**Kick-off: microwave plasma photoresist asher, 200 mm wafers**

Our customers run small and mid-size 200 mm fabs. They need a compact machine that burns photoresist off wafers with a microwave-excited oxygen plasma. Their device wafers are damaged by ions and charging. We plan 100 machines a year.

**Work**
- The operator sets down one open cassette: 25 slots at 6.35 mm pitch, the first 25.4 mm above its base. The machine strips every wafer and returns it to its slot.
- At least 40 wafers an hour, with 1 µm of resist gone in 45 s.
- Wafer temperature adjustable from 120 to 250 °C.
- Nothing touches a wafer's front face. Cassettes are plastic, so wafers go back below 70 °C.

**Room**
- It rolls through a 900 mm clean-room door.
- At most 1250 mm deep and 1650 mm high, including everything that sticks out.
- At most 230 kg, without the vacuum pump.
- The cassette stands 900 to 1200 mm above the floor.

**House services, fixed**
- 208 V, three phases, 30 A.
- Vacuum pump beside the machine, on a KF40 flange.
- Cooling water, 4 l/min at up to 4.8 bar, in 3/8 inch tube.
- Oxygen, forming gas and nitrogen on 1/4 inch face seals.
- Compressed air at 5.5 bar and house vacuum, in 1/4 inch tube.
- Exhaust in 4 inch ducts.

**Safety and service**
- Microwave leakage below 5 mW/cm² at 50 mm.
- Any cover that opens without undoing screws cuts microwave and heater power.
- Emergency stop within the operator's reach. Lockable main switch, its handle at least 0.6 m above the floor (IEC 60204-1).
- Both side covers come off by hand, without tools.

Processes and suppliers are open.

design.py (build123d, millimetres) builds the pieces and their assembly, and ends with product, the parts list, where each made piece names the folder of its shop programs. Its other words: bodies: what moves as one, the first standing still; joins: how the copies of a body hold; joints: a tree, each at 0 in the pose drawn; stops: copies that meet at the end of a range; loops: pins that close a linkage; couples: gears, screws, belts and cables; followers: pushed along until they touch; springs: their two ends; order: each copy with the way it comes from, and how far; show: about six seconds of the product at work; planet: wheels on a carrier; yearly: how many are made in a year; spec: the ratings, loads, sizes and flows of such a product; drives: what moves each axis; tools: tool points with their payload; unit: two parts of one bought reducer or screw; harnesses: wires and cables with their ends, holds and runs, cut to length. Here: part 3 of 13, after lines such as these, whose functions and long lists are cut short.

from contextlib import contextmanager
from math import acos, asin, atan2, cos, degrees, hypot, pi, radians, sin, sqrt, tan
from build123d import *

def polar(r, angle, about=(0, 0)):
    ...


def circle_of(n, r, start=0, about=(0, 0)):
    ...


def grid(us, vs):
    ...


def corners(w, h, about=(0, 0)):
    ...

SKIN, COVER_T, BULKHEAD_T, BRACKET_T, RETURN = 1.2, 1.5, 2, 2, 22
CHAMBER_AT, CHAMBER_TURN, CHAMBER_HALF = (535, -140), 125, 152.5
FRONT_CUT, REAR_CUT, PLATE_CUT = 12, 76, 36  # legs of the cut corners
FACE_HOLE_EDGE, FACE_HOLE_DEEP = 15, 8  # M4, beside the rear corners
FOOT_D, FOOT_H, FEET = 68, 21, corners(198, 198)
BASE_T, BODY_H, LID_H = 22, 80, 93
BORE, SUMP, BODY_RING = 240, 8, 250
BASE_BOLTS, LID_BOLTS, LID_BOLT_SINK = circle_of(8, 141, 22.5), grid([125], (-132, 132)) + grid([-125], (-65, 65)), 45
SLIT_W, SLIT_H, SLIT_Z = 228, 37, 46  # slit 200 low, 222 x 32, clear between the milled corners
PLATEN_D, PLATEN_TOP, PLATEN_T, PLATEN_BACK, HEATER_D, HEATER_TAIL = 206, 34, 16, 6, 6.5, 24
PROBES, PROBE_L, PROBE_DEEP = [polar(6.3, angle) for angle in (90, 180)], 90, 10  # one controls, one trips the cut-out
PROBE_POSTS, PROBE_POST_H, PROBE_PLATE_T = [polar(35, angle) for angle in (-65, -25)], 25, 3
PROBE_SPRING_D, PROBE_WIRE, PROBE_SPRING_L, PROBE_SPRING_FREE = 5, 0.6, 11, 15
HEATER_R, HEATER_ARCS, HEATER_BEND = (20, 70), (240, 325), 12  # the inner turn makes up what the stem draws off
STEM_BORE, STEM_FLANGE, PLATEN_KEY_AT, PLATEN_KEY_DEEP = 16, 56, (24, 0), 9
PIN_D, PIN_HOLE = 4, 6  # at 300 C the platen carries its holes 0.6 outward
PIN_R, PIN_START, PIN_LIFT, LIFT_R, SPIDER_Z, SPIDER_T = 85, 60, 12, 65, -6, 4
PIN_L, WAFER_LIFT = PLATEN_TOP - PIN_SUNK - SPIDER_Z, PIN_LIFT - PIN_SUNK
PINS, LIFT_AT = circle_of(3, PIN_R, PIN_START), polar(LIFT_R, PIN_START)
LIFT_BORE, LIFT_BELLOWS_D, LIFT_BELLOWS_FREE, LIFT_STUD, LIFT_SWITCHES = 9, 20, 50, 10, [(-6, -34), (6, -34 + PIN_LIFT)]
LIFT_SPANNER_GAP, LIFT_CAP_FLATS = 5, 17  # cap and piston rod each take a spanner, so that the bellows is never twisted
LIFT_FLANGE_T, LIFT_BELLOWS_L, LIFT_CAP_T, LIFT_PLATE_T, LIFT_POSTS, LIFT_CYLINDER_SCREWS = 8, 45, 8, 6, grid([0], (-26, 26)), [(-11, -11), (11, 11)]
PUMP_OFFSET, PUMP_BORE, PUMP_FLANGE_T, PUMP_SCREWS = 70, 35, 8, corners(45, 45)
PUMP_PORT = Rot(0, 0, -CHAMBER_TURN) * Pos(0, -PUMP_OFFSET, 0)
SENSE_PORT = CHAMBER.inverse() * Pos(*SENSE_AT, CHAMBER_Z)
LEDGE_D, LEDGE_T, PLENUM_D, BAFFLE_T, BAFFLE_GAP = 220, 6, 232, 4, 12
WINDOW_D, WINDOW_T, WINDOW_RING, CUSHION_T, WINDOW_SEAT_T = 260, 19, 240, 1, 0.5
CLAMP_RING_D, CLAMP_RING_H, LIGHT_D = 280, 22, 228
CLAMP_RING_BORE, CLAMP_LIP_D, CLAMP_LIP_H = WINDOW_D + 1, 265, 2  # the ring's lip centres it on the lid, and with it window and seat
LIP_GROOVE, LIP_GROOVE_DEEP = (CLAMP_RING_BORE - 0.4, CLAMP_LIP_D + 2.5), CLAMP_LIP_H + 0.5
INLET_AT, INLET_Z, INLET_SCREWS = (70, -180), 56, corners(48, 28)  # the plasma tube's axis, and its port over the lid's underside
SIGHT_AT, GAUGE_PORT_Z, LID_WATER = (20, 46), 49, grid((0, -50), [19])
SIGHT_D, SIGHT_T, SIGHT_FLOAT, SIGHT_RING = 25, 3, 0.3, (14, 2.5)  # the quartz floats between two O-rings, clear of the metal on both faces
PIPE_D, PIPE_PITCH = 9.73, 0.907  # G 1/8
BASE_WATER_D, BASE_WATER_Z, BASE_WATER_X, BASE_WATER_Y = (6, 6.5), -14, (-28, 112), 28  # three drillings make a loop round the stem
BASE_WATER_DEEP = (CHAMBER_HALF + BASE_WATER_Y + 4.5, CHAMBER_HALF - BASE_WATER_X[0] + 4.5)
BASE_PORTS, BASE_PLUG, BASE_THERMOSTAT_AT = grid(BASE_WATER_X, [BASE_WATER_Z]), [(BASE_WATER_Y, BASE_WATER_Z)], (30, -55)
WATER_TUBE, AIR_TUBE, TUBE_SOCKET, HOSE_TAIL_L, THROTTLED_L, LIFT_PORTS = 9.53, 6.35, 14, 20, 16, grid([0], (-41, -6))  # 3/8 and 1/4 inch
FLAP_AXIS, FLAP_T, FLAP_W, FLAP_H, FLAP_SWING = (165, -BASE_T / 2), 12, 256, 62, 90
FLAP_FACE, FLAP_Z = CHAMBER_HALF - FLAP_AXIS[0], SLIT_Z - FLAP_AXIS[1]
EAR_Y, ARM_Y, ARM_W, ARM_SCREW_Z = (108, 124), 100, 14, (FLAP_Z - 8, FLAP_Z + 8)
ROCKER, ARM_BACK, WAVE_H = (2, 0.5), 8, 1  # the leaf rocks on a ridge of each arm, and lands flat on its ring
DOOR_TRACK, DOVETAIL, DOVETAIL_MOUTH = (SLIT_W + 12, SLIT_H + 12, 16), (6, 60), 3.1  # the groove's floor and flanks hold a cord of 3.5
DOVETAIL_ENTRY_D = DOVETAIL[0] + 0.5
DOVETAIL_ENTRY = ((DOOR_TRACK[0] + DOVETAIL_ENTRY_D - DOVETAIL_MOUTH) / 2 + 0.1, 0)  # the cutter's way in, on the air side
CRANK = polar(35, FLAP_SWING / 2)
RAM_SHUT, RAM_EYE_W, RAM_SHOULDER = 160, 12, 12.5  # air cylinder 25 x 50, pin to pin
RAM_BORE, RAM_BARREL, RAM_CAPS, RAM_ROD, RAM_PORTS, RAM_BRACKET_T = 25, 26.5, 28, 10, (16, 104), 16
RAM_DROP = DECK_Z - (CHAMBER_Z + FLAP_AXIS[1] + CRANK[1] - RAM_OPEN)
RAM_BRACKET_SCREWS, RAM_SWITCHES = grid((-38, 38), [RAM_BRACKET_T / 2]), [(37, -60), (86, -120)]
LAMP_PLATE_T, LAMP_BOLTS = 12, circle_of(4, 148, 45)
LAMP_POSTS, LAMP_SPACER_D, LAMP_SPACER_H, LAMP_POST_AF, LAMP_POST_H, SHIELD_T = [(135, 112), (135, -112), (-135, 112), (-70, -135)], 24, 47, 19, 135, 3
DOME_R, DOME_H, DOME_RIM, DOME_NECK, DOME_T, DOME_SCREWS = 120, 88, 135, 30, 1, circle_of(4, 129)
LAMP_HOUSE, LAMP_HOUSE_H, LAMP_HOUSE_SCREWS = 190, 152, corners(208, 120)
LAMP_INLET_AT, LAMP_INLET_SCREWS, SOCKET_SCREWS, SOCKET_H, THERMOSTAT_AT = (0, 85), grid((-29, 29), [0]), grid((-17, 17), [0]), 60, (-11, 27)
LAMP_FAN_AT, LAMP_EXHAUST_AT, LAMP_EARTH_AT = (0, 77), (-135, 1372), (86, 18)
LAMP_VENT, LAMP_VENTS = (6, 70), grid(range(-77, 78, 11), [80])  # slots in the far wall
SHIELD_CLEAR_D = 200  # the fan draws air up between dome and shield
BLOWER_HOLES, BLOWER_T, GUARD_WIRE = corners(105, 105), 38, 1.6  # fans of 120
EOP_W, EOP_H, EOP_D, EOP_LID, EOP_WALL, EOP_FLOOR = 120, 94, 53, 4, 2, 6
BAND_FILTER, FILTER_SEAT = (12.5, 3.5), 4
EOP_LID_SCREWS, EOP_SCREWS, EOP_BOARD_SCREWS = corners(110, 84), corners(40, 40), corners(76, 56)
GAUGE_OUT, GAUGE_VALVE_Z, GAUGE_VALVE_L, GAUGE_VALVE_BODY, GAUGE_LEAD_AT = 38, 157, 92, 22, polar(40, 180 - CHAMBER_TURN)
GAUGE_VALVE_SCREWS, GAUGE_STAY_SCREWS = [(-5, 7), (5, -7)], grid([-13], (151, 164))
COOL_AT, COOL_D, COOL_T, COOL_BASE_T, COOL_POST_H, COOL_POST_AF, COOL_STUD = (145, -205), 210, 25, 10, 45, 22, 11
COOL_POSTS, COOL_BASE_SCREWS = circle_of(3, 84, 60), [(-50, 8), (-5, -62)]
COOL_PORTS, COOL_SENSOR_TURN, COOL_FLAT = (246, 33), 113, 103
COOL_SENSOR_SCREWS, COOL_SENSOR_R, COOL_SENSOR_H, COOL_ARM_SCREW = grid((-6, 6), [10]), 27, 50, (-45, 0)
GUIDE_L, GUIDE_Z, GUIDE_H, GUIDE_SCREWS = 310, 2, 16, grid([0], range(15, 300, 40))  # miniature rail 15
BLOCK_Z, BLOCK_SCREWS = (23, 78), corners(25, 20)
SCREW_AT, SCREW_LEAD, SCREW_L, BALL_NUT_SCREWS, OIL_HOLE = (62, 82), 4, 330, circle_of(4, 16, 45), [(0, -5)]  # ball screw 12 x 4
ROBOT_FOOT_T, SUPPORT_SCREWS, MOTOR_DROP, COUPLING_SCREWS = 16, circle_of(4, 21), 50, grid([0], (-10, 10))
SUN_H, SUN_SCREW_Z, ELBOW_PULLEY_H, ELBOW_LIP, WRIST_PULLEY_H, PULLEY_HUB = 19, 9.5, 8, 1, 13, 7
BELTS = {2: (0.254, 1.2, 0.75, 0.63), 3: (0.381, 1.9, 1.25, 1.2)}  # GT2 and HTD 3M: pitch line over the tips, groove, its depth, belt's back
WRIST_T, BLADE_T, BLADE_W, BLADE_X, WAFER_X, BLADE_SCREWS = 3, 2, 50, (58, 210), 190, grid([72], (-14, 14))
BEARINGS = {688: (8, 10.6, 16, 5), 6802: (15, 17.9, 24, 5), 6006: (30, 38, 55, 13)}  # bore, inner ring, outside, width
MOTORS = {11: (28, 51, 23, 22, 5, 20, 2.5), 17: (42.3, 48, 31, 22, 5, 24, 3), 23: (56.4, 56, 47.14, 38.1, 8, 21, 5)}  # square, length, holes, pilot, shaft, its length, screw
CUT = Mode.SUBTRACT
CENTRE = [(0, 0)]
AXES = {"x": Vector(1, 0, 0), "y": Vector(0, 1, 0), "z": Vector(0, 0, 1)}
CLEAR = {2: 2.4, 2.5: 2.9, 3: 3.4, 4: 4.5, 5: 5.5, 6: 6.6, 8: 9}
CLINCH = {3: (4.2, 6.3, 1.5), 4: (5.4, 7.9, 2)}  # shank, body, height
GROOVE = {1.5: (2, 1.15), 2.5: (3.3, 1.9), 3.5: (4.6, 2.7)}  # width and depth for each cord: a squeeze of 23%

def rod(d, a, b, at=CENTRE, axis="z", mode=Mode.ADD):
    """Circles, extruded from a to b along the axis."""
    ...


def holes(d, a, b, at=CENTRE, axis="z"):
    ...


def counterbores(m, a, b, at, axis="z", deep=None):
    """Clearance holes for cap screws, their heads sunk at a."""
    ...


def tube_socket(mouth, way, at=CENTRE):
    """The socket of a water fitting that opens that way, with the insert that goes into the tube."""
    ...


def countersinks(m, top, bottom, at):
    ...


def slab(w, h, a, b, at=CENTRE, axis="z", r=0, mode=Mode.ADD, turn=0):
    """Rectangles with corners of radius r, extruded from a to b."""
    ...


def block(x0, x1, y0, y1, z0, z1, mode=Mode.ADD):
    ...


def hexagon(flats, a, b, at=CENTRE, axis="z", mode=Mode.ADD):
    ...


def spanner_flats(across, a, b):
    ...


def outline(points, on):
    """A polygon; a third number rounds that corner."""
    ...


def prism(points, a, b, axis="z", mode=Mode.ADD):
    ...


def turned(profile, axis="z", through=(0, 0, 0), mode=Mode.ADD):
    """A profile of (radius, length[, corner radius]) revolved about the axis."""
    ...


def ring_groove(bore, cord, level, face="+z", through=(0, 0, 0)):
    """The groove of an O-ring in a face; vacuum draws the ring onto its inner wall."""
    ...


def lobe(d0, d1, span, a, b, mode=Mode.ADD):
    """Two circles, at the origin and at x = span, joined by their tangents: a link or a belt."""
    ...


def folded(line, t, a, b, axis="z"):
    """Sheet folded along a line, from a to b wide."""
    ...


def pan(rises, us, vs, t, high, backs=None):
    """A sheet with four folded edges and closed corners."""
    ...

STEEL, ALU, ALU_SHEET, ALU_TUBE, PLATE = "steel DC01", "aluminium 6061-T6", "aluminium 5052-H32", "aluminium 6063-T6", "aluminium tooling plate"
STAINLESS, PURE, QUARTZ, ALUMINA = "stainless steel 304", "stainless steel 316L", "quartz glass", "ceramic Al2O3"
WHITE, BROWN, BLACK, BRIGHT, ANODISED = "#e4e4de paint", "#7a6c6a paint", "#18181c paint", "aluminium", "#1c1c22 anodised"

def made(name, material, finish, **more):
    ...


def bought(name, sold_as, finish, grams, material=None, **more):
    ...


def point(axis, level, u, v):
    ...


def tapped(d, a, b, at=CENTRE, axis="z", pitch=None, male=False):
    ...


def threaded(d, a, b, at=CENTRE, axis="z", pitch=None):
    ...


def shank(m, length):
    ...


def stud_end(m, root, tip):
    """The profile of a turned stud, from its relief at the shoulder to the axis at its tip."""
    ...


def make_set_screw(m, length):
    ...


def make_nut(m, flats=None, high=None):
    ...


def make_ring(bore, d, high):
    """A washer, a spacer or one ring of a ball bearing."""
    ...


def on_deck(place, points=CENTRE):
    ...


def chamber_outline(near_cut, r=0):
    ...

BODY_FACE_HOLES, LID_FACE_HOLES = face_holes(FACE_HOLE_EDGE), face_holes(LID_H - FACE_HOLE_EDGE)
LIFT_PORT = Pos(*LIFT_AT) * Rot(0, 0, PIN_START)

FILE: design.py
@made("Chamber base", ALU, BRIGHT)
def make_chamber_base(drilled=True):
    with BuildPart() as base:
        ears = [(CHAMBER_HALF + u, y, r) for y0, y1 in ((-EAR_Y[1], -EAR_Y[0]), EAR_Y) for u, y, r in ((0, y0, 3.1), (23.5, y0, 0), (23.5, y1, 0), (0, y1, 3.1))]
        rim = chamber_outline(PLATE_CUT)
        prism(rim[:1] + ears + rim[1:], -BASE_T, 0)
        holes(BORE, -SUMP, 0)
        ring_groove(BODY_RING, 3.5, 0)
        ring_groove(34, 2.5, -SUMP)
        holes(30.2, -BASE_T, 0)
        holes(3, -SUMP - PLATEN_KEY_DEEP, 0, [PLATEN_KEY_AT])
        holes(PUMP_BORE, -BASE_T, 0, on_deck(PUMP_PORT))
        holes(LIFT_BORE, -BASE_T, 0, [LIFT_AT])
        holes(5, -BASE_T, 0, on_deck(SENSE_PORT))
        holes(PIPE_D, -BASE_T, 11.5 - BASE_T, on_deck(SENSE_PORT))
        holes(5, -BASE_T, 11 - BASE_T, on_deck(PUMP_PORT, PUMP_SCREWS) + on_deck(LIFT_PORT, LIFT_POSTS))
        holes(8, -BASE_T, 18 - BASE_T, FEET)
        counterbores(6, -BASE_T, 0, BASE_BOLTS)
        holes(12, -EAR_Y[1], EAR_Y[1], [FLAP_AXIS], "y")
        holes(4, -BASE_T, 10 - BASE_T, [*PROBE_POSTS, BASE_THERMOSTAT_AT])
        if drilled:
            holes(BASE_WATER_D[0], -CHAMBER_HALF, BASE_WATER_DEEP[0] - CHAMBER_HALF, BASE_PORTS, "y")
            holes(BASE_WATER_D[1], CHAMBER_HALF - BASE_WATER_DEEP[1], CHAMBER_HALF, BASE_PLUG, "x")
        holes(PIPE_D, -CHAMBER_HALF, 11.5 - CHAMBER_HALF, BASE_PORTS, "y")
        holes(10, CHAMBER_HALF - 12, CHAMBER_HALF, BASE_PLUG, "x")
    return base.part


@made("Chamber body", ALU, BRIGHT)
def make_chamber_body():
    h = CHAMBER_HALF
    with BuildPart() as body:
        prism(chamber_outline(REAR_CUT), 0, BODY_H)
        chamfer(body.edges().group_by(Axis.Z)[-1] + body.edges().group_by(Axis.Z)[0], 0.8)
        holes(BORE, 0, BODY_H)
        slab(SLIT_W, SLIT_H, 0, h, [(0, SLIT_Z)], "x", 10, CUT)  # slit 200 low
        ring_groove(BODY_RING, 3.5, BODY_H)
        holes(6, 0, 13, BASE_BOLTS)
        holes(6, BODY_H - 16, BODY_H, LID_BOLTS)
        holes(10, 0, h, [SIGHT_AT], "y")  # the endpoint detector's port
        holes(SIGHT_D + 0.4, h - SIGHT_T - 2 * SIGHT_FLOAT, h, [SIGHT_AT], "y")
        ring_groove(*SIGHT_RING, h - SIGHT_T - SIGHT_FLOAT, "+y", point("y", 0, *SIGHT_AT))
        holes(4, h - 10, h, [(SIGHT_AT[0] + x, SIGHT_AT[1] + z) for x, z in EOP_SCREWS], "y")
        holes(5, -h, 0, [(0, GAUGE_PORT_Z)], "x")
        holes(PIPE_D, -h, 11.5 - h, [(0, GAUGE_PORT_Z)], "x")
        with Locations(*BODY_FACE_HOLES):
            Hole(2, FACE_HOLE_DEEP)
    return body.part


GALLERY_AT, GALLERY_MOUTH = [(17 - CHAMBER_HALF, LID_WATER[0][1])], -85


@made("Chamber lid", ALU, BRIGHT)
def make_chamber_lid():
    h = CHAMBER_HALF
    with BuildPart() as lid:
        prism(chamber_outline(REAR_CUT), 0, LID_H)
        holes(LEDGE_D, 0, LEDGE_T)
        holes(PLENUM_D, LEDGE_T, LID_H)
        ring_groove(WINDOW_RING, 3.5, LID_H + WINDOW_SEAT_T)
        with BuildSketch(Plane.XY.offset(LID_H)):
            Circle(LIP_GROOVE[1] / 2)
            Circle(LIP_GROOVE[0] / 2, mode=CUT)
        extrude(amount=-LIP_GROOVE_DEEP, mode=CUT)
        counterbores(6, LID_H, 0, LID_BOLTS, deep=LID_BOLT_SINK)
        holes(5, LID_H - 14, LID_H, LAMP_BOLTS)
        holes(20, -h, 0, [(INLET_AT[0], INLET_Z)], "y")
        holes(4, -h, 12 - h, [(INLET_AT[0] + x, INLET_Z + z) for x, z in INLET_SCREWS], "y")
        holes(PIPE_D, -h, 11.5 - h, LID_WATER, "x")  # water in and out, joined by a plugged gallery
        holes(6, -h, GALLERY_AT[0][0], LID_WATER, "x")
        holes(8.5, -h, 3, GALLERY_AT, "y")
        holes(10, -h, GALLERY_MOUTH + 12, GALLERY_AT, "y")
        holes(14, -h, GALLERY_MOUTH, GALLERY_AT, "y")
        holes(4, -h, 11 - h, [(y - GAUGE_VALVE_BODY / 2, z - BODY_H) for y, z in GAUGE_STAY_SCREWS], "x")
        with Locations(*LID_FACE_HOLES):
            Hole(2, FACE_HOLE_DEEP)
    return lid.part


@bought("Gallery plug", "taper screw plug M10 x 1", "stainless", 3, STAINLESS, threads=threaded(10, 0, -8, pitch=1))
def make_gallery_plug():
    return make_set_screw(10, 8)


def heater_path():
    """From the stem to an inner turn, and along its tangent to an outer one."""
    (inner, outer), (first, second) = HEATER_R, HEATER_ARCS
    meets = first + degrees(acos((inner - HEATER_BEND) / (outer - HEATER_BEND)))
    with BuildLine(mode=Mode.PRIVATE) as path:
        CenterArc((inner / 2, 0), inner / 2, 180, 180)
        turn = CenterArc((0, 0), inner, 0, first)
        bend = CenterArc(polar(outer - HEATER_BEND, meets), HEATER_BEND, first, meets - first)
        Line(turn @ 1, bend @ 0)
        CenterArc((0, 0), outer, meets, second)
    return path.wire()


def heater_track():
    return Face(heater_path().offset_2d(HEATER_D / 2))


@made("Platen", ALU, "#8d8e92 anodised")
def make_platen():
    track = heater_track()
    with BuildPart() as platen:
        turned([(0, 0), (PLATEN_D / 2, 0), (PLATEN_D / 2, PLATEN_T - 0.5), (PLATEN_D / 2 - 0.5, PLATEN_T), (0, PLATEN_T)])  # wafer chuck 200
        extrude(track, HEATER_D, dir=AXES["z"], mode=CUT)
        holes(3.1, 0, PROBE_DEEP, PROBES)
        holes(PIN_HOLE, 0, PLATEN_T, PINS)
    return platen.part


STEM_SEAT = PLATEN_T - PLATEN_TOP - SUMP
STEM_END, STEM_SPIGOT, RING_NUT_THREAD = STEM_SEAT - BASE_T + SUMP - 10, 22, 13
STEM_NECK, STEM_NECK_Z = 18, (STEM_SEAT + 3, -PLATEN_BACK - 1)  # the neck passes 135 W at 300 C, and keeps the O-ring cool


@made("Platen back", ALU, "#8d8e92 anodised")
def make_platen_back():
    with BuildPart() as back:
        rod(PLATEN_D, -PLATEN_BACK, 0)
        holes(STEM_SPIGOT, -PLATEN_BACK, 0)
        holes(PIN_HOLE, -PLATEN_BACK, 0, PINS)
    return back.part


@made("Platen stem", ALU, "#8d8e92 anodised", threads=threaded(30, STEM_END, STEM_END + RING_NUT_THREAD, pitch=1.5))
def make_platen_stem():
    spigot, neck, (low, high) = STEM_SPIGOT / 2 - 0.05, STEM_NECK / 2, STEM_NECK_Z
    with BuildPart() as stem:
        turned([(STEM_BORE / 2, 0), (spigot, 0), (spigot, -PLATEN_BACK), (13, -PLATEN_BACK), (13, high), (neck, high), (neck, low), (STEM_FLANGE / 2, low), (STEM_FLANGE / 2, STEM_SEAT), (15, STEM_SEAT), (15, STEM_END + 1), (14, STEM_END), (STEM_BORE / 2, STEM_END)])
        holes(3.2, STEM_SEAT, low, [PLATEN_KEY_AT])
    return stem.part


@bought("Platen heater", "formed tubular heater 6.5 mm square, two turns, 585 long, aluminium sheath for brazing in, 208 V 1200 W", BRIGHT, 80, "aluminium 3003-H14")
def make_platen_heater():
    track = heater_track()
    with BuildPart() as heater:
        extrude(track, HEATER_D, dir=AXES["z"])
        rod(HEATER_D - 0.5, STEM_END - HEATER_TAIL, 0)
    return heater.part


PROBE_PLATE_Z = PLATEN_T - PLATEN_TOP - BASE_T - PROBE_POST_H


@bought("Thermocouple", "sheathed thermocouple type K, 3 x 90, with collar", "stainless", 5, STAINLESS)
def make_thermocouple():
    collar = PROBE_PLATE_Z + PROBE_SPRING_L
    with BuildPart() as probe:
        rod(3, PROBE_DEEP - PROBE_L, PROBE_DEEP)
        rod(PROBE_SPRING_D, collar, collar + 2)
    return probe.part


@made("Probe spring", STAINLESS, "stainless")
def make_probe_spring():
    """Presses a thermocouple onto the floor of its hole with 6 N."""
    return make_ring(PROBE_SPRING_D - 2 * PROBE_WIRE, PROBE_SPRING_D, PROBE_SPRING_L)


@made("Probe plate", ALU, BRIGHT)
def make_probe_plate():
    """Seats both springs, and stops the collars if a spring should break."""
    with BuildPart() as plate:
        prism([(-13, 13, 6), (-13, -8, 6), (12, -42, 6), (42, -12, 6), (8, 13, 6)], -PROBE_PLATE_T, 0)
        holes(6.8, -PROBE_PLATE_T, 0)
        holes(3.6, -PROBE_PLATE_T, 0, PROBES)
        holes(CLEAR[4], -PROBE_PLATE_T, 0, PROBE_POSTS)
    return plate.part


@bought("Ring nut", "slotted lock nut M30 x 1.5, 45 x 7", "stainless", 43, STAINLESS, threads=tapped(30, 0, 7, pitch=1.5))
def make_ring_nut():
    with BuildPart() as nut:
        turned([(15, 0), (19, 0), (22.5, 2), (22.5, 7), (15, 7)])
        slab(5, 5, 0, 7, circle_of(4, 23), mode=CUT)
    return nut.part


@made("Pin spider", STAINLESS, "stainless")
def make_pin_spider(drilled=True):
    with BuildPart() as spider:
        with BuildSketch():
            Circle(STEM_FLANGE / 2 + 12)
            with PolarLocations(PIN_R / 2, 3, PIN_START):
                SlotCenterToCenter(PIN_R, 12)
            Circle(STEM_FLANGE / 2 + 2, mode=CUT)
        extrude(amount=SPIDER_T)
        if drilled:
            holes(3.1, 0, SPIDER_T, PINS)
            countersinks(3, SPIDER_T, 0, [LIFT_AT])
    return spider.part


@made("Lift pin", ALUMINA, "#f2eee2 ceramic")
def make_lift_pin(stock=0):
    with BuildPart() as pin:
        turned([(0, 0), (1.5, 0), (1.5, SPIDER_T), (PIN_D / 2, SPIDER_T), (PIN_D / 2, PIN_L - 0.8), (PIN_D / 2 - 0.8 - stock, PIN_L + stock), (0, PIN_L + stock)])
    return pin.part


@made("Lift flange", STAINLESS, "stainless")
def make_lift_flange():
    with BuildPart() as plate:
        slab(30, 66, -LIFT_FLANGE_T, 0, r=8)
        holes(LIFT_BORE, -LIFT_FLANGE_T, 0)
        holes(CLEAR[5], -LIFT_FLANGE_T, 0, LIFT_POSTS)
        ring_groove(14, 2.5, 0)
        ring_groove(LIFT_BELLOWS_D, 2.5, -LIFT_FLANGE_T, "-z")  # leaves a lip for the laser weld
    return plate.part


@made("Lift bellows", PURE, "stainless")
def make_lift_bellows():  # the room that its 36 edge-welded folds of 0.1 sheet take
    return make_ring(LIFT_BORE, LIFT_BELLOWS_D, LIFT_BELLOWS_L)


LIFT_ROD_L = LIFT_BELLOWS_L + LIFT_FLANGE_T + BASE_T + SPIDER_Z


@made("Lift rod", STAINLESS, "stainless")
def make_lift_rod(milled=True):
    with BuildPart() as stem:
        turned([(0, LIFT_ROD_L), (4, LIFT_ROD_L), (4, 0), (LIFT_BELLOWS_D / 2, 0), (LIFT_BELLOWS_D / 2, -LIFT_CAP_T)] + stud_end(6, -LIFT_CAP_T, -LIFT_CAP_T - LIFT_STUD))
        holes(3, LIFT_ROD_L - 8, LIFT_ROD_L)
        if milled:
            spanner_flats(LIFT_CAP_FLATS, -LIFT_CAP_T, LIFT_SPANNER_GAP - LIFT_CAP_T)
    return stem.part


@made("Lift plate", ALU, BRIGHT)
def make_lift_plate():
    with BuildPart() as plate:
        slab(38, 66, 0, LIFT_PLATE_T, r=4)
        holes(21, 0, LIFT_PLATE_T)
        holes(CLEAR[5], 0, LIFT_PLATE_T, LIFT_POSTS + LIFT_CYLINDER_SCREWS)
    return plate.part


PISTON_END = LIFT_PLATE_T + LIFT_SPANNER_GAP
LIFT_CYLINDER = "short-stroke air cylinder, bore 20, stroke 12, magnetic piston, rod tapped M6"


@bought("Lift cylinder", LIFT_CYLINDER, BRIGHT, 130, "aluminium", threads=tapped(5, 0, -12, LIFT_CYLINDER_SCREWS) + tapped(5, 17.75, 12, LIFT_PORTS, "x"))
def make_lift_cylinder():
    with BuildPart() as case:
        slab(35.5, 35.5, -47, 0, r=4)
        holes(20, -38, -30 + PIN_LIFT)
        holes(10.05, -30, 0)
        holes(5, -12, 0, LIFT_CYLINDER_SCREWS)
        holes(5, 12, 18, LIFT_PORTS, "x")
        slab(4, 4, -47, 0, [(-15.75, y) for y, _ in LIFT_SWITCHES], mode=CUT)
    return case.part


@bought("Lift piston", LIFT_CYLINDER, "stainless", 25, STAINLESS, threads=tapped(6, PISTON_END, PISTON_END - 12))
def make_lift_piston():
    with BuildPart() as piston:
        turned([(0, -38), (9.97, -38), (9.97, -30), (5, -30), (5, PISTON_END), (3, PISTON_END), (3, PISTON_END - 12), (0, PISTON_END - 12)])
        spanner_flats(8, LIFT_PLATE_T, PISTON_END)
    return piston.part


@bought("Slot switch", "reed switch for a cylinder's 4 mm slot, with clamp screw, 24 V, with lead", "black plastic", 2, "PA6")
def make_slot_switch():
    with BuildPart() as switch:
        slab(4, 4, -13, 13, r=0.5)
        holes(2, -2, -1.5, [(0, 10)], "x")
    return switch.part


@bought("Wafer", "silicon wafer 200 x 0.725", "#5a5f78 plastic", 53, "crystal silicon", prop=True)
def make_wafer():
    with BuildPart() as wafer:
        rod(200, 0, 0.725)
        prism([(-99, 0), (-101, 2), (-101, -2)], 0, 0.725, mode=CUT)
    return wafer.part


def baffle(rings):
    with BuildPart() as plate:
        rod(PLENUM_D - 1, 0, BAFFLE_T)
        for r, n, d in rings:
            holes(d, 0, BAFFLE_T, circle_of(n, r))
    return plate.part


@made("Showerhead", QUARTZ, "clear")
def make_showerhead():
    return baffle([(16 * k, 6 * k, 3) for k in range(1, 7)])


@made("Upper baffle", QUARTZ, "clear")
def make_upper_baffle():
    return baffle([(24, 6, 6), (56, 12, 6), (88, 12, 6)])


@made("Baffle spacer", QUARTZ, "clear")
def make_baffle_spacer():
    with BuildPart() as ring:
        rod(PLENUM_D - 2, 0, BAFFLE_GAP)
        holes(LEDGE_D, 0, BAFFLE_GAP)
    return ring.part


@made("Lamp window", QUARTZ, "clear")
def make_lamp_window():
    with BuildPart() as window:
        rod(WINDOW_D, 0, WINDOW_T)
    return window.part


@made("Window seat", "PTFE", "white plastic")
def make_window_seat():
    """Outside the O-ring; it keeps the quartz off the metal, and lets the lid grow under it."""
    return make_ring(WINDOW_RING + 10, WINDOW_D + 0.5, WINDOW_SEAT_T)


@made("Window cushion", "silicone", "#b5533c rubber")
def make_window_cushion():
    with BuildPart() as cushion:
        rod(WINDOW_D, 0, CUSHION_T)
        holes(PLENUM_D, 0, CUSHION_T)
    return cushion.part


@made("Window ring", ALU, "#55575c anodised")
def make_window_ring():
    with BuildPart() as ring:
        rod(CLAMP_RING_D, 0, CLAMP_RING_H)
        rod(CLAMP_LIP_D, -CLAMP_LIP_H, 0)
        holes(CLAMP_RING_BORE, -CLAMP_LIP_H, WINDOW_SEAT_T + WINDOW_T + 0.85 * CUSHION_T)
        holes(LIGHT_D, 0, CLAMP_RING_H)
        chamfer(ring.edges().group_by(Axis.Z)[0].sort_by(SortBy.RADIUS)[0], 0.5)
    return ring.part


# ======================================================================== Chamber door


def door_track():
    with BuildSketch(Plane.YZ, mode=Mode.PRIVATE) as track:
        RectangleRounded(*DOOR_TRACK)
    return track.sketch.wire()

@made("Chamber door", ALU, BRIGHT)
def make_chamber_door(undercut=True):
    deep, mouth, run = GROOVE[3.5][1], DOVETAIL_MOUTH / 2, DOOR_TRACK[1] / 2
    floor, flank = DOVETAIL[0] / 2, tan(radians(DOVETAIL[1]))
    side = [(0, mouth), (deep - (floor - mouth) * flank, mouth), (deep, floor)] if undercut else [(0, mouth), (deep, mouth)]
    with BuildPart() as door:
        slab(FLAP_W, FLAP_H, 0, FLAP_T, axis="x", r=8)
        sweep(outline([(x, run + u) for x, u in side] + [(x, run - u) for x, u in side[::-1]], Plane.XZ), door_track(), mode=CUT)
        if undercut:
            holes(DOVETAIL_ENTRY_D, 0, deep, [DOVETAIL_ENTRY], "x")
        holes(4, FLAP_T - 8.5, FLAP_T, grid((-ARM_Y, ARM_Y), [z - FLAP_Z for z in ARM_SCREW_Z]), "x")
    return door.part


@bought("Door seal", "O-ring 170 x 3.5, FKM", "black rubber", 9, "rubber FKM")
def make_door_seal():
    with BuildPart() as seal:
        track = door_track()
        with BuildSketch(Plane.XZ):
            with Locations((0, DOOR_TRACK[1] / 2)):
                Circle(1.75)
        sweep(path=track)
    return seal.part


@bought("Wave washer", "wave spring washer 4.3 x 9, 1.6 high when free, 60 N/mm", "stainless", 0.2, "stainless spring steel 301")
def make_wave_washer():  # the room that it takes when fitted
    return make_ring(4.3, 9, WAVE_H)


@made("Door arm", ALU, BRIGHT)
def make_door_arm(crank=False):
    (land, rise), top = ROCKER, ARM_SCREW_Z[1] + 7
    x0, x1 = FLAP_FACE + FLAP_T + rise, 10
    ridge = [(x0, FLAP_Z + 2 * land), (x0 - rise, FLAP_Z + land / 2), (x0 - rise, FLAP_Z - land / 2), (x0, FLAP_Z - 2 * land)]
    tail = [(CRANK[0] + 12, CRANK[1], 8), (CRANK[0], CRANK[1] + 12, 8), (x1, 22, 4)] if crank else []
    with BuildPart() as arm:
        prism([(-9, -9, 8), (x1 - 7 * crank, -9, 8), *tail, (x1, 36), (ARM_BACK, 42), (ARM_BACK, top), (x0, top), *ridge, (x0, 16, 4), (-9, 7, 8)], -ARM_W / 2, ARM_W / 2, "y")
        holes(10, -ARM_W / 2, ARM_W / 2, axis="y")
        holes(3, -9, 9)
        holes(CLEAR[4], x0, x1, grid([0], ARM_SCREW_Z), "x")
        if crank:
            holes(5, -ARM_W / 2, ARM_W / 2, [CRANK], "y")
    return arm.part


@made("Door crank", ALU, BRIGHT)
def make_door_crank():
    return make_door_arm(crank=True)


@made("Door shaft", STAINLESS, "stainless")
def make_door_shaft():
    with BuildPart() as shaft:
        rod(9.96, -EAR_Y[1], EAR_Y[1], axis="y")
        chamfer(shaft.edges().filter_by(GeomType.CIRCLE), 0.5)
        holes(3, -5, 5, grid([0], (-ARM_Y, ARM_Y)))
    return shaft.part


@bought("Spring pin", "coiled spring pin for a 3 mm hole, 16 long", "stainless", 0.7, STAINLESS)
def make_spring_pin():
    return make_ring(1.5, 3.09, 16)


@bought("Door bush", "flanged dry bush 10 x 12 x 12", "bronze", 4, "phosphor bronze")
def make_door_bush():
    with BuildPart() as bush:
        turned([(5, -11), (6, -11), (6, 0), (8.5, 0), (8.5, 0.9), (5, 0.9)])
    return bush.part


DOOR_CYLINDER = "short round air cylinder 25 x 50, magnetic piston, with rod eye, 295 N at 6 bar"


@bought("Door cylinder", DOOR_CYLINDER, BRIGHT, 130, "aluminium", threads=tapped(5, -RAM_CAPS / 2, 6 - RAM_CAPS / 2, grid([0], RAM_PORTS), "x"))
def make_door_cylinder():
    cap, barrel, bore, gland = RAM_CAPS / 2, RAM_BARREL / 2, RAM_BORE / 2, RAM_ROD / 2 + 0.03
    with BuildPart() as case:
        turned([(0, 10), (cap, 10), (cap, 22), (barrel, 22), (barrel, 98), (cap, 98), (cap, 110), (11, 110), (11, 127), (gland, 127), (gland, 92), (bore, 92), (bore, 31.5), (0, 31.5)])
        holes(5, -cap, 6 - cap, grid([0], RAM_PORTS), "x")
        prism([(-8, 10), (-8, -8, 7), (8, -8, 7), (8, 10)], -RAM_EYE_W / 2, RAM_EYE_W / 2, "y")
        holes(6.05, -RAM_EYE_W / 2, RAM_EYE_W / 2, axis="y")
    return case.part


@bought("Door piston", DOOR_CYLINDER, "zinc steel", 125, "zinc steel")
def make_door_piston():
    with BuildPart() as piston:
        rod(RAM_BORE - 0.06, 32 - RAM_SHUT, 42 - RAM_SHUT)
        rod(RAM_ROD, 42 - RAM_SHUT, -5)
        rod(16, -RAM_EYE_W / 2, RAM_EYE_W / 2, axis="y")
        holes(6.05, -RAM_EYE_W / 2, RAM_EYE_W / 2, axis="y")
    return piston.part


@bought("Band switch", "reed switch with band clip for a 25 mm round cylinder, 24 V, with lead", "black plastic", 4, "PA6", flexible=True)
def make_band_switch():
    with BuildPart() as switch:
        rod(RAM_BARREL + 0.8, -3, 3)
        block(RAM_BARREL / 2, RAM_BARREL / 2 + 5.5, -3, 3, -11, 11)
        holes(RAM_BARREL, -3, 3)
    return switch.part


@bought("Speed controller", "meter-out speed controller, M5 to 3 mm hose", "nickel", 6, "brass", threads=threaded(5, 0, -4))
def make_speed_controller():
    with BuildPart() as valve:
        rod(5, -4, 0)
        hexagon(8, 0, 4)
        rod(7.5, 4, THROTTLED_L)
        rod(4, 0, 9, [(0, THROTTLED_L / 2)], "y")
        holes(2, -4, THROTTLED_L)
    return valve.part


@bought("Shoulder screw", "hardened shoulder screw 6 x 12.5, M5", "blackened steel", 7, "alloy steel 42CrMo4", threads=threaded(5, 0, -9.5))
def make_shoulder_screw():
    with BuildPart() as screw:
        turned(shank(5, 9.5) + [(2.5, 0), (3, 0), (3, RAM_SHOULDER), (5, RAM_SHOULDER), (5, RAM_SHOULDER + 4.5), (0, RAM_SHOULDER + 4.5)])
        hexagon(3, RAM_SHOULDER + 2, RAM_SHOULDER + 4.5, mode=CUT)
    return screw.part


@made("Cylinder bracket", ALU, BRIGHT)
def make_cylinder_bracket():
    with BuildPart() as bracket:
        prism([(-46, 0), (-46, -16), (-12, -50, 10), (-12, -RAM_DROP - 10, 4), (12, -RAM_DROP - 10, 4), (12, -50, 10), (46, -16), (46, 0)], 0, RAM_BRACKET_T, "y")
        block(-30, 30, 0, 8.5, 9 - RAM_DROP, 0, CUT)
        holes(5, 0, RAM_BRACKET_T, [(0, -RAM_DROP)], "y")
        holes(5, -13, 0, RAM_BRACKET_SCREWS)
    return bracket.part


# ======================================================================== Lamp

SQUARE_TO_FRAME = Rot(0, 0, -CHAMBER_TURN)


@made("Lamp plate", ALU, BRIGHT)
def make_lamp_plate():
    with BuildPart() as plate:
        prism(chamber_outline(PLATE_CUT, 20), 0, LAMP_PLATE_T)
        holes(LIGHT_D, 0, LAMP_PLATE_T)
        holes(CLEAR[5], 0, LAMP_PLATE_T, LAMP_BOLTS)
        holes(8, 0, LAMP_PLATE_T, LAMP_POSTS)
        holes(3, 0, LAMP_PLATE_T, DOME_SCREWS)
        slab(22, 7, LAMP_PLATE_T - 7, LAMP_PLATE_T, [(-130, 135)], r=3, mode=CUT)  # notch for the thermostat's lead
    return plate.part


@made("Lamp reflector", "aluminium 1050-H14", "#8a8073 anodised", inside="polished aluminium")
def make_lamp_reflector():
    sphere = (DOME_R**2 + DOME_H**2) / (2 * DOME_H)
    with BuildPart() as dome:
        with BuildSketch(Plane.XZ) as section:
            with Locations((0, DOME_H - sphere)):
                Circle(sphere)
            Rectangle(DOME_RIM, DOME_T, align=Align.MIN)
            with Locations((0, DOME_H - sphere)):
                Circle(sphere - DOME_T, mode=CUT)
            with Locations((DOME_NECK, 0)):
                Rectangle(DOME_RIM, DOME_H, align=Align.MIN, mode=Mode.INTERSECT)
            fillet(section.vertices().sort_by_distance((DOME_R, DOME_T, 0))[0], 2)
            fillet(section.vertices().sort_by_distance((DOME_R - DOME_T, 0, 0))[0], 2 + DOME_T)
        revolve(axis=Axis.Z)
        holes(CLEAR[3], 0, DOME_T, DOME_SCREWS)
    return dome.part


@made("Lamp spacer", "phenolic laminate", "black plastic")
def make_lamp_spacer():
    with BuildPart() as spacer:
        rod(LAMP_SPACER_D, 0, LAMP_SPACER_H)
        holes(8.5, 0, LAMP_SPACER_H)
    return spacer.part


@made("Heat shield", "G10 laminate", "#b9b98a plastic")
def make_heat_shield():
    inside = LAMP_HOUSE - 2 * COVER_T
    with BuildPart() as shield:
        prism(chamber_outline(PLATE_CUT, 20), 0, SHIELD_T)
        slab(inside, inside / 2, 0, SHIELD_T, on_deck(SQUARE_TO_FRAME, [(0, inside / 4)]), r=20, mode=CUT, turn=-CHAMBER_TURN)  # opens the house's far corners
        holes(SHIELD_CLEAR_D, 0, SHIELD_T)
        holes(CLEAR[8], 0, SHIELD_T, LAMP_POSTS + LAMP_BOLTS)
        holes(CLEAR[4], 0, SHIELD_T, on_deck(SQUARE_TO_FRAME, LAMP_HOUSE_SCREWS))
    return shield.part


@made("Lamp post", ALU, BRIGHT)
def make_lamp_post():
    with BuildPart() as post:
        hexagon(LAMP_POST_AF, 0, LAMP_POST_H)
        holes(8, 0, 20)
    return post.part


@made("Lamp house", ALU_SHEET, BRIGHT)
def make_lamp_house():
    h, drop = LAMP_HOUSE / 2, LAMP_HOUSE_H
    with BuildPart() as house:
        pan("-z", (-h, h), (-h, h), COVER_T, drop, {"-x": -16, "+x": -16})
        holes(CLEAR[4], -drop, COVER_T - drop, LAMP_HOUSE_SCREWS)
        holes(CLEAR[4], -COVER_T, 0, SOCKET_SCREWS)
        holes(6, -COVER_T, 0, circle_of(24, 55) + circle_of(30, 70))  # vents
        slab(*LAMP_VENT, h - COVER_T, h, [(x, z - drop) for x, z in LAMP_VENTS], "y", 2.5, CUT)
        holes(44, -h, COVER_T - h, [(LAMP_INLET_AT[0], LAMP_INLET_AT[1] - drop)], "x")
        holes(CLINCH[3][0], -h, COVER_T - h, [(LAMP_INLET_AT[0], LAMP_INLET_AT[1] - drop + z) for z, _ in LAMP_INLET_SCREWS], "x")
        for d, at in ((110, CENTRE), (CLINCH[4][0], BLOWER_HOLES)):
            holes(d, h - COVER_T, h, on_deck(Pos(LAMP_FAN_AT[0], LAMP_FAN_AT[1] - drop), at), "x")
        for d, (x, z) in ((CLEAR[4], THERMOSTAT_AT), (CLEAR[4], LAMP_EARTH_AT), (10, (25, 31)), (4, (37, 33))):
            holes(d, -h, COVER_T - h, [(x, z - drop)], "y")
    return house.part


@bought("Lamp socket", "porcelain lamp holder E39, 1500 W", "white ceramic", 220, "porcelain", threads=tapped(4, 0, -10, SOCKET_SCREWS) + tapped(39, -SOCKET_H, -20, pitch=6.35))
def make_lamp_socket():
    with BuildPart() as socket:
        rod(56, -SOCKET_H, 0)
        holes(39, -SOCKET_H, -20)
        holes(4, -10, 0, SOCKET_SCREWS)
    return socket.part


@bought("Heat lamp", "tubular halogen lamp E39, 208 V 1000 W", "clear", 110, "glass", threads=threaded(39, 0, -40, pitch=6.35))
def make_heat_lamp():
    with BuildPart() as lamp:
        turned([(0, 0), (19.5, 0), (19.5, -42), (15, -48), (19, -60), (19, -175, 17), (0, -175)])
    return lamp.part


@bought("Lamp inlet", "flanged locking inlet 250 V 15 A", "white plastic", 60, "PA6")
def make_lamp_inlet():
    with BuildPart() as inlet:
        turned([(0, -34), (21.5, -34), (21.5, 0), (35, 0), (35, 2), (24, 2), (24, 7), (19.5, 7), (19.5, -18), (0, -18)])
        holes(CLEAR[3], 0, 2, LAMP_INLET_SCREWS)
    return inlet.part


@bought("Lamp plug", "locking cord connector 250 V 15 A", "black plastic", 80, "PA6")
def make_lamp_plug():
    with BuildPart() as plug:
        turned([(0, -18), (19.5, -18), (19.5, 7), (25, 7), (25, 45), (22, 47), (22, 68, 3), (0, 68)])
    return plug.part


@bought("Chamber thermostat", "bimetal thermostat 60 C, stud M4, 250 V 10 A", "white ceramic", 8, "ceramic steatite", threads=threaded(4, 0, -7))
@bought("Applicator thermostat", "bimetal thermostat 80 C, stud M4, 250 V 10 A", "white ceramic", 8, "ceramic steatite", threads=threaded(4, 0, -7))
@bought("Lamp thermostat", "bimetal thermostat 120 C, stud M4, 250 V 10 A", "white ceramic", 8, "ceramic steatite", threads=threaded(4, 0, -7))
def make_lamp_thermostat():
    with BuildPart() as thermostat:
        rod(4, -7, 0)
        rod(16, 0, 11)
        slab(0.8, 6.3, 11, 19, grid((-5, 5), [0]))
    return thermostat.part


# ======================================================================== Endpoint detector


@made("Sight window", QUARTZ, "clear")
def make_sight_window():
    with BuildPart() as window:
        rod(SIGHT_D, 0, SIGHT_T)
    return window.part


@bought("Band filter", "optical band-pass filter 309 nm (OH), 10 nm wide, blocked to 1200 nm, 12.5 x 3.5", "#4a3a6a plastic", 1, QUARTZ)
def make_band_filter():
    """Passes the glow of burning resist, and shuts the lamp's light out."""
    with BuildPart() as glass:
        rod(BAND_FILTER[0], 0, BAND_FILTER[1])
    return glass.part


EOP_COAX_AT, EOP_PLUG_AT, EOP_PLUG_SCREWS, EOP_EARTH_AT = (-22.5, 30), (13, 30), grid([0], (-12.5, 12.5)), (40, 20)


@made("Endpoint box", ALU, BRIGHT)
def make_endpoint_box():
    with BuildPart() as box:
        slab(EOP_W, EOP_H, 0, EOP_D, r=4)
        w, h = EOP_W / 2 - EOP_WALL, EOP_H / 2 - EOP_WALL
        quarter = [(w, h - 9, 6), (w - 9, h - 9, 2.5), (w - 9, h, 6)]
        prism([(u * x, v * y, r) for u, v in ((1, 1), (-1, 1), (-1, -1), (1, -1)) for x, y, r in quarter[::u * v]], EOP_FLOOR, EOP_D, mode=CUT)
        holes(3, EOP_D - 9, EOP_D, EOP_LID_SCREWS)
        holes(10, 0, EOP_FLOOR)
        holes(BAND_FILTER[0] + 0.2, FILTER_SEAT, EOP_FLOOR)
        ring_groove(*SIGHT_RING, -SIGHT_FLOAT, "-z")
        holes(CLEAR[4], 0, EOP_FLOOR, EOP_SCREWS)
        holes(3, 0, EOP_FLOOR, EOP_BOARD_SCREWS)
        holes(3, -EOP_W / 2, 7.5 - EOP_W / 2, [EOP_EARTH_AT], "x")
        holes(10, -EOP_W / 2, -w, [EOP_COAX_AT], "x")
        slab(19, 11, -EOP_W / 2, -w, [EOP_PLUG_AT], "x", 2.5, CUT)
        holes(CLINCH[3][0], -EOP_W / 2, -w, [(EOP_PLUG_AT[0] + y, EOP_PLUG_AT[1]) for _, y in EOP_PLUG_SCREWS], "x")
    return box.part


@made("Endpoint lid", ALU, "#77787c paint")
def make_endpoint_lid():
    with BuildPart() as lid:
        slab(EOP_W, EOP_H, 0, EOP_LID, r=4)
        countersinks(3, EOP_LID, 0, EOP_LID_SCREWS)
    return lid.part


@made("Endpoint board", "FR4", "green")
def make_endpoint_board():
    with BuildPart() as board:
        slab(86, 66, 0, 1.6, r=2)
        holes(3.2, 0, 1.6, EOP_BOARD_SCREWS)
    return board.part


@bought("Coax socket", "BNC bulkhead socket, 3/8-32", "nickel", 10, "brass", threads=threaded(9.5, 0, -8, pitch=0.794))
def make_coax_socket():
    with BuildPart() as socket:
        turned([(0, -8), (4.75, -8), (4.75, 0), (6.5, 0), (6.5, 2), (4.8, 2), (4.8, 14), (4.1, 14), (4.1, 6), (0, 6)])
    return socket.part


@bought("Coax socket nut", "panel nut 3/8-32", "nickel", 1, "brass", threads=tapped(9.5, 0, 2.4, pitch=0.794))
def make_coax_socket_nut():
    return make_nut(9.5, 12.7, 2.4)


@bought("Signal socket", "D-sub 9 panel socket", "brass", 8, "zinc steel")
def make_signal_socket():
    with BuildPart() as socket:
        slab(12.5, 31, 0, 1, r=1)
        slab(8, 16.5, -8, 7, r=2.5)
        holes(3.1, 0, 1, EOP_PLUG_SCREWS)
    return socket.part


# ======================================================================== Cooling station


@made("Cooler base", ALU, BRIGHT)
def make_cooler_base():
    with BuildPart() as base:
        prism([(*p, 12) for p in circle_of(6, 110)], 0, COOL_BASE_T)
        counterbores(6, 0, COOL_BASE_T, COOL_POSTS)
        holes(7, 0, COOL_BASE_T, COOL_BASE_SCREWS)
    return base.part


@made("Cooler post", ALU, BRIGHT, threads=threaded(6, COOL_POST_H + 2, COOL_POST_H + COOL_STUD))
def make_cooler_post():
    with BuildPart() as post:
        hexagon(COOL_POST_AF, 0, COOL_POST_H)
        turned([(0, COOL_POST_H)] + stud_end(6, COOL_POST_H, COOL_POST_H + COOL_STUD))
        holes(6, 0, 26)
    return post.part


COOL_CONES = grid([0], (-102.5, 102.5))
GUIDE_PIN = (1.85, 2.08)  # core, and two barbs that are crushed in the plate's hole


@made("Cooling plate", ALU, BRIGHT, threads=tapped(6, 0, 14, COOL_POSTS))
def make_cooling_plate():
    with BuildPart() as plate:
        rod(COOL_D, 0, COOL_T)  # wafer chuck 200
        slab(160, BLADE_W + 6, COOL_T - 7, COOL_T, [(55, 0)], r=8, mode=CUT)  # the blade sinks into this
        holes(6, 0, 14, COOL_POSTS)
        holes(2, COOL_T - 6, COOL_T, COOL_CONES)
        for angle in (*COOL_PORTS, COOL_SENSOR_TURN):
            with Locations(Rot(0, 0, angle) * Pos(COOL_FLAT, 0, 10) * Rot(0, 90, 0)):
                Box(40, 50, 5, align=(Align.CENTER, Align.CENTER, Align.MIN), mode=CUT)
                if angle in COOL_PORTS:  # two drillings that meet in the middle
                    Hole(4, COOL_FLAT + 4)
                    Hole(PIPE_D / 2, 11)
                else:
                    with Locations(*[(0, y) for y, _ in COOL_SENSOR_SCREWS]):
                        Hole(1.5, 9)
    return plate.part


@made("Wafer guide", "PEEK", "black plastic")
def make_wafer_guide():
    core, crest = (d / 2 for d in GUIDE_PIN)
    rings = [(r, z + rise) for z in (-4.5, -2.5) for r, rise in ((core, 0), (crest, 0.5), (crest, 1.5), (core, 1.5))]
    with BuildPart() as cone:
        turned([(0, -5), (core, -5), *rings, (core, 0), (2.2, 0), (2.2, 2), (0.5, 8), (0, 8)])
    return cone.part


@made("Sensor bracket", STAINLESS, "stainless")
def make_sensor_bracket():
    with BuildPart() as bracket:
        folded([(2, 2), (2, COOL_SENSOR_H), (COOL_SENSOR_R - COOL_FLAT - 11, COOL_SENSOR_H)], BRACKET_T, -11, 11, "y")
        holes(CLEAR[3], 0, 2, COOL_SENSOR_SCREWS, "x")
        holes(8.2, COOL_SENSOR_H - 2, COOL_SENSOR_H, [(COOL_SENSOR_R - COOL_FLAT, 0)])
        holes(4, COOL_SENSOR_H - 2, COOL_SENSOR_H, [COOL_ARM_SCREW])
    return bracket.part


@bought("Sensor nut", "thin nut M8 x 1", "nickel", 1.4, "brass", threads=tapped(8, 0, 3, pitch=1))
def make_sensor_nut():
    return make_nut(8, 11, 3)


@bought("Water elbow", "compression elbow 3/8 tube to G 1/8", "stainless", 60, STAINLESS, threads=threaded(PIPE_D, 0, -8, pitch=PIPE_PITCH))
def make_water_elbow():
    with BuildPart() as elbow:
        rod(PIPE_D, -8, 16)
        hexagon(16, 0, 6)
        slab(13, 13, 15, 29, r=3)
        rod(11, 0, 22, [(0, 22)], "x")
        hexagon(16, 14, 30, [(0, 22)], "x")
        holes(6, -8, 24)
        holes(6.5, -2, 30, [(0, 22)], "x")
        tube_socket(30, "+x", [(0, 22)])
    return elbow.part


@bought("Hose tail", "hose tail with crimp sleeve, 3/8 tube stub to hose 14 x 9.5", "stainless", 22, STAINLESS)
def make_hose_tail():
    with BuildPart() as stub:
        turned([(3.25, -TUBE_SOCKET), (WATER_TUBE / 2, -TUBE_SOCKET), (WATER_TUBE / 2, 3), (7.75, 3), (7.75, HOSE_TAIL_L), (3.25, HOSE_TAIL_L)])
    return stub.part


# ======================================================================== Wafer robot: drives


def make_inner_ring(number):
    bore, d, _, wide = BEARINGS[number]
    return make_ring(bore, d, wide)


def make_outer_ring(number):
    _, bore, d, wide = BEARINGS[number]
    return make_ring(bore + 0.1, d, wide)


def motor_screws(size):
    return corners(MOTORS[size][2], MOTORS[size][2])


def stepper_case(size, brake=0):
    square, length, _, pilot, shaft, _, m = MOTORS[size]
    with BuildPart() as case:
        slab(square, square, -length, 0, r=square / 10)
        rod(pilot, 0, 1.6)
        if brake:
            rod(square - 6, -length - brake, -length)
        holes(shaft + 0.06, 6 - length, 1.6)
        holes(square / 2 + 0.4, 9.9 - length, -9.9)
        if size == 23:
            holes(m + 0.1, -5, 0, motor_screws(size))
            holes(13, -length, -5, motor_screws(size))
        else:
            holes(m, -4.5, 0, motor_screws(size))
    return case.part


def stepper_rotor(size):
    square, length, _, _, shaft, out, _ = MOTORS[size]
    with BuildPart() as rotor:
        rod(shaft, 7 - length, out)
        rod(square / 2, 10 - length, -10)
        block(shaft / 2 - 0.5, shaft, -shaft, shaft, 3, out, CUT)
    return rotor.part


LIFT_MOTOR, TURN_MOTOR, REACH_MOTOR = "stepper motor size 23, 1.2 N m, 2.8 A, with spring brake 24 V", "stepper motor size 23, 1.2 N m, 2.8 A", "stepper motor size 17, 0.55 N m, 2 A"


@bought("Lift motor", LIFT_MOTOR, "black paint", 900, "steel")
def make_lift_motor():
    return stepper_case(23, brake=38)


@bought("Turn motor", TURN_MOTOR, "black paint", 590, "steel")
def make_turn_motor():
    return stepper_case(23)


@bought("Lift motor rotor", LIFT_MOTOR, "bright steel", 110, "steel")
@bought("Turn motor rotor", TURN_MOTOR, "bright steel", 110, "steel")
def make_large_rotor():
    return stepper_rotor(23)


@bought("Reach motor", REACH_MOTOR, "black paint", 310, "steel", threads=tapped(3, 0, -4.5, motor_screws(17)))
def make_reach_motor():
    return stepper_case(17)


@bought("Reach motor rotor", REACH_MOTOR, "bright steel", 60, "steel")
def make_reach_motor_rotor():
    return stepper_rotor(17)


GUIDE = "profile rail and carriage miniature 15, standard, 310 long, 4.61 kN"


@bought("Guide rail", GUIDE, "ground steel", 330, "bearing steel")
def make_guide_rail():
    with BuildPart() as rail:
        side = [(7.5, 0), (7.5, -5.5), (6.3, -6.5), (6.3, -7.5), (7.5, -8.5), (7.5, -10)]
        prism(side + [(-x, y) for x, y in side[::-1]], 0, GUIDE_L)
        counterbores(3, -10, 0, GUIDE_SCREWS, "y", 4.5)
    return rail.part


@bought("Guide block", GUIDE, "ground steel", 59, "bearing steel", threads=tapped(3, -GUIDE_H, 4.5 - GUIDE_H, BLOCK_SCREWS, "y"))
def make_guide_block():
    with BuildPart() as carriage:
        side = [(16, -GUIDE_H), (16, -4), (7.53, -4), (7.53, -5.5), (6.33, -6.5), (6.33, -7.5), (7.53, -8.5), (7.53, -10.05)]
        prism(side + [(-x, y) for x, y in side[::-1]], -21, 21)
        holes(3, -GUIDE_H, 4.5 - GUIDE_H, BLOCK_SCREWS, "y")
    return carriage.part


BALL_SCREW = "ball screw and nut 12 x 4, thread 330 long, 8.8 kN"


@bought("Ball screw", BALL_SCREW, "bright steel", 300, "bearing steel", threads=threaded(10, -36, -24, pitch=1))
def make_ball_screw():
    with BuildPart() as screw:
        turned([(0, -51), (4, -51), (4, -36), (5, -36), (5, 0), (6, 0), (6, SCREW_L), (0, SCREW_L)])
        block(3.5, 5, -4, 4, -51, -38, CUT)
    return screw.part


@bought("Ball nut", BALL_SCREW, "grey steel", 137, "bearing steel", threads=tapped(6, -15, -7.5, OIL_HOLE, "y"))
def make_ball_nut():
    with BuildPart() as nut:
        turned([(6.03, -10), (20, -10), (20, 0), (12, 0), (12, 30), (6.03, 30)])
        slab(40, 30, -10, 30, mode=Mode.INTERSECT)
        holes(CLEAR[4], -10, 0, BALL_NUT_SCREWS)
        holes(6, -15, -7.5, OIL_HOLE, "y")
        holes(3, -15, 0, OIL_HOLE, "y")
    return nut.part


@bought("Grease nipple", "stainless grease nipple M6, straight", "stainless", 3, STAINLESS, threads=threaded(6, -5.5, 0))
def make_grease_nipple():
    with BuildPart() as nipple:
        turned([(0, -5.5), (2.4, -5.5), (3, -4.9), (3, 3), (2.45, 4.4), (2.45, 5.8), (3.25, 6.8), (3.25, 7.9), (1.6, 10.5), (0, 10.5)])  # head to DIN 71412
        hexagon(7, 0, 3)
        holes(2.5, -5.5, 3)
    return nipple.part


SUPPORT = "flanged fixed support unit, two angular contact bearings, bore 10"


@bought("Screw support", SUPPORT, "blackened steel", 190, "steel")
def make_screw_support():
    with BuildPart() as support:
        turned([(7.55, -16), (10, -16), (10, -17), (17, -17), (17, 0), (26, 0), (26, 10), (7.55, 10)])
        holes(CLEAR[4], 0, 10, SUPPORT_SCREWS)
    return support.part


@bought("Support inner rings", SUPPORT, "bright steel", 20, "bearing steel")
def make_support_inner_rings():
    with BuildPart() as rings:
        rod(15, -17, 10)
        holes(10, -17, 10)
    return rings.part


@bought("Bearing nut", "self-locking bearing nut M10 x 1, 16 x 7, with nylon insert", "blackened steel", 7, "steel", threads=tapped(10, 0, 7, pitch=1))
def make_bearing_nut():
    with BuildPart() as nut:
        hexagon(16, 0, 4.5)
        turned([(0, 4.5), (7.5, 4.5), (7.5, 7, 1.5), (0, 7)])
        holes(10, 0, 7)
    return nut.part


@bought("Lift coupling", "beam coupling 25 x 30, bores 8, for set screws", BRIGHT, 32, "aluminium", threads=tapped(4, 12.5, 4, COUPLING_SCREWS, "x"))
def make_lift_coupling():
    with BuildPart() as hub:
        rod(25, -15, 15)
        holes(8, -15, 15)
        holes(4, 0, 12.5, COUPLING_SCREWS, "x")
    return hub.part


def tip_d(teeth, pitch):
    return round(teeth * pitch / pi - 2 * BELTS[pitch][0], 2)


def tooth_gaps(teeth, pitch):
    _, groove, deep, _ = BELTS[pitch]
    return circle_of(teeth, tip_d(teeth, pitch) / 2 - deep + groove / 2)


def tooth_flares(teeth, pitch):
    """Circles as wide as the pitch, which open each gap from its widest line outward, for the root fillets of the belt's teeth."""
    _, groove, deep, _ = BELTS[pitch]
    return circle_of(teeth, tip_d(teeth, pitch) / 2 - deep + groove / 2 + sqrt(pitch**2 - groove**2) / 2)


def pulley_rim(teeth, pitch, a, b):
    with BuildSketch(Plane.XY.offset(a)) as rim:
        Circle(tip_d(teeth, pitch) / 2)
        with Locations(*tooth_gaps(teeth, pitch)):
            Circle(BELTS[pitch][1] / 2, mode=CUT)
        with Locations(*tooth_flares(teeth, pitch)):
            Circle(pitch / 2, mode=CUT)
    extrude(rim.sketch, b - a)


def belt(teeth, pitch, span, wide):
    """The belt's back; its teeth are left off"""
    (d0, d1), back = (tip_d(n, pitch) for n in teeth), 2 * BELTS[pitch][3]
    with BuildPart() as loop:
        lobe(d0 + back, d1 + back, span, 0, wide)
        lobe(d0, d1, span, 0, wide, CUT)
    return loop.part


HUB_SCREW_AT = [(0, PULLEY_HUB / 2)]
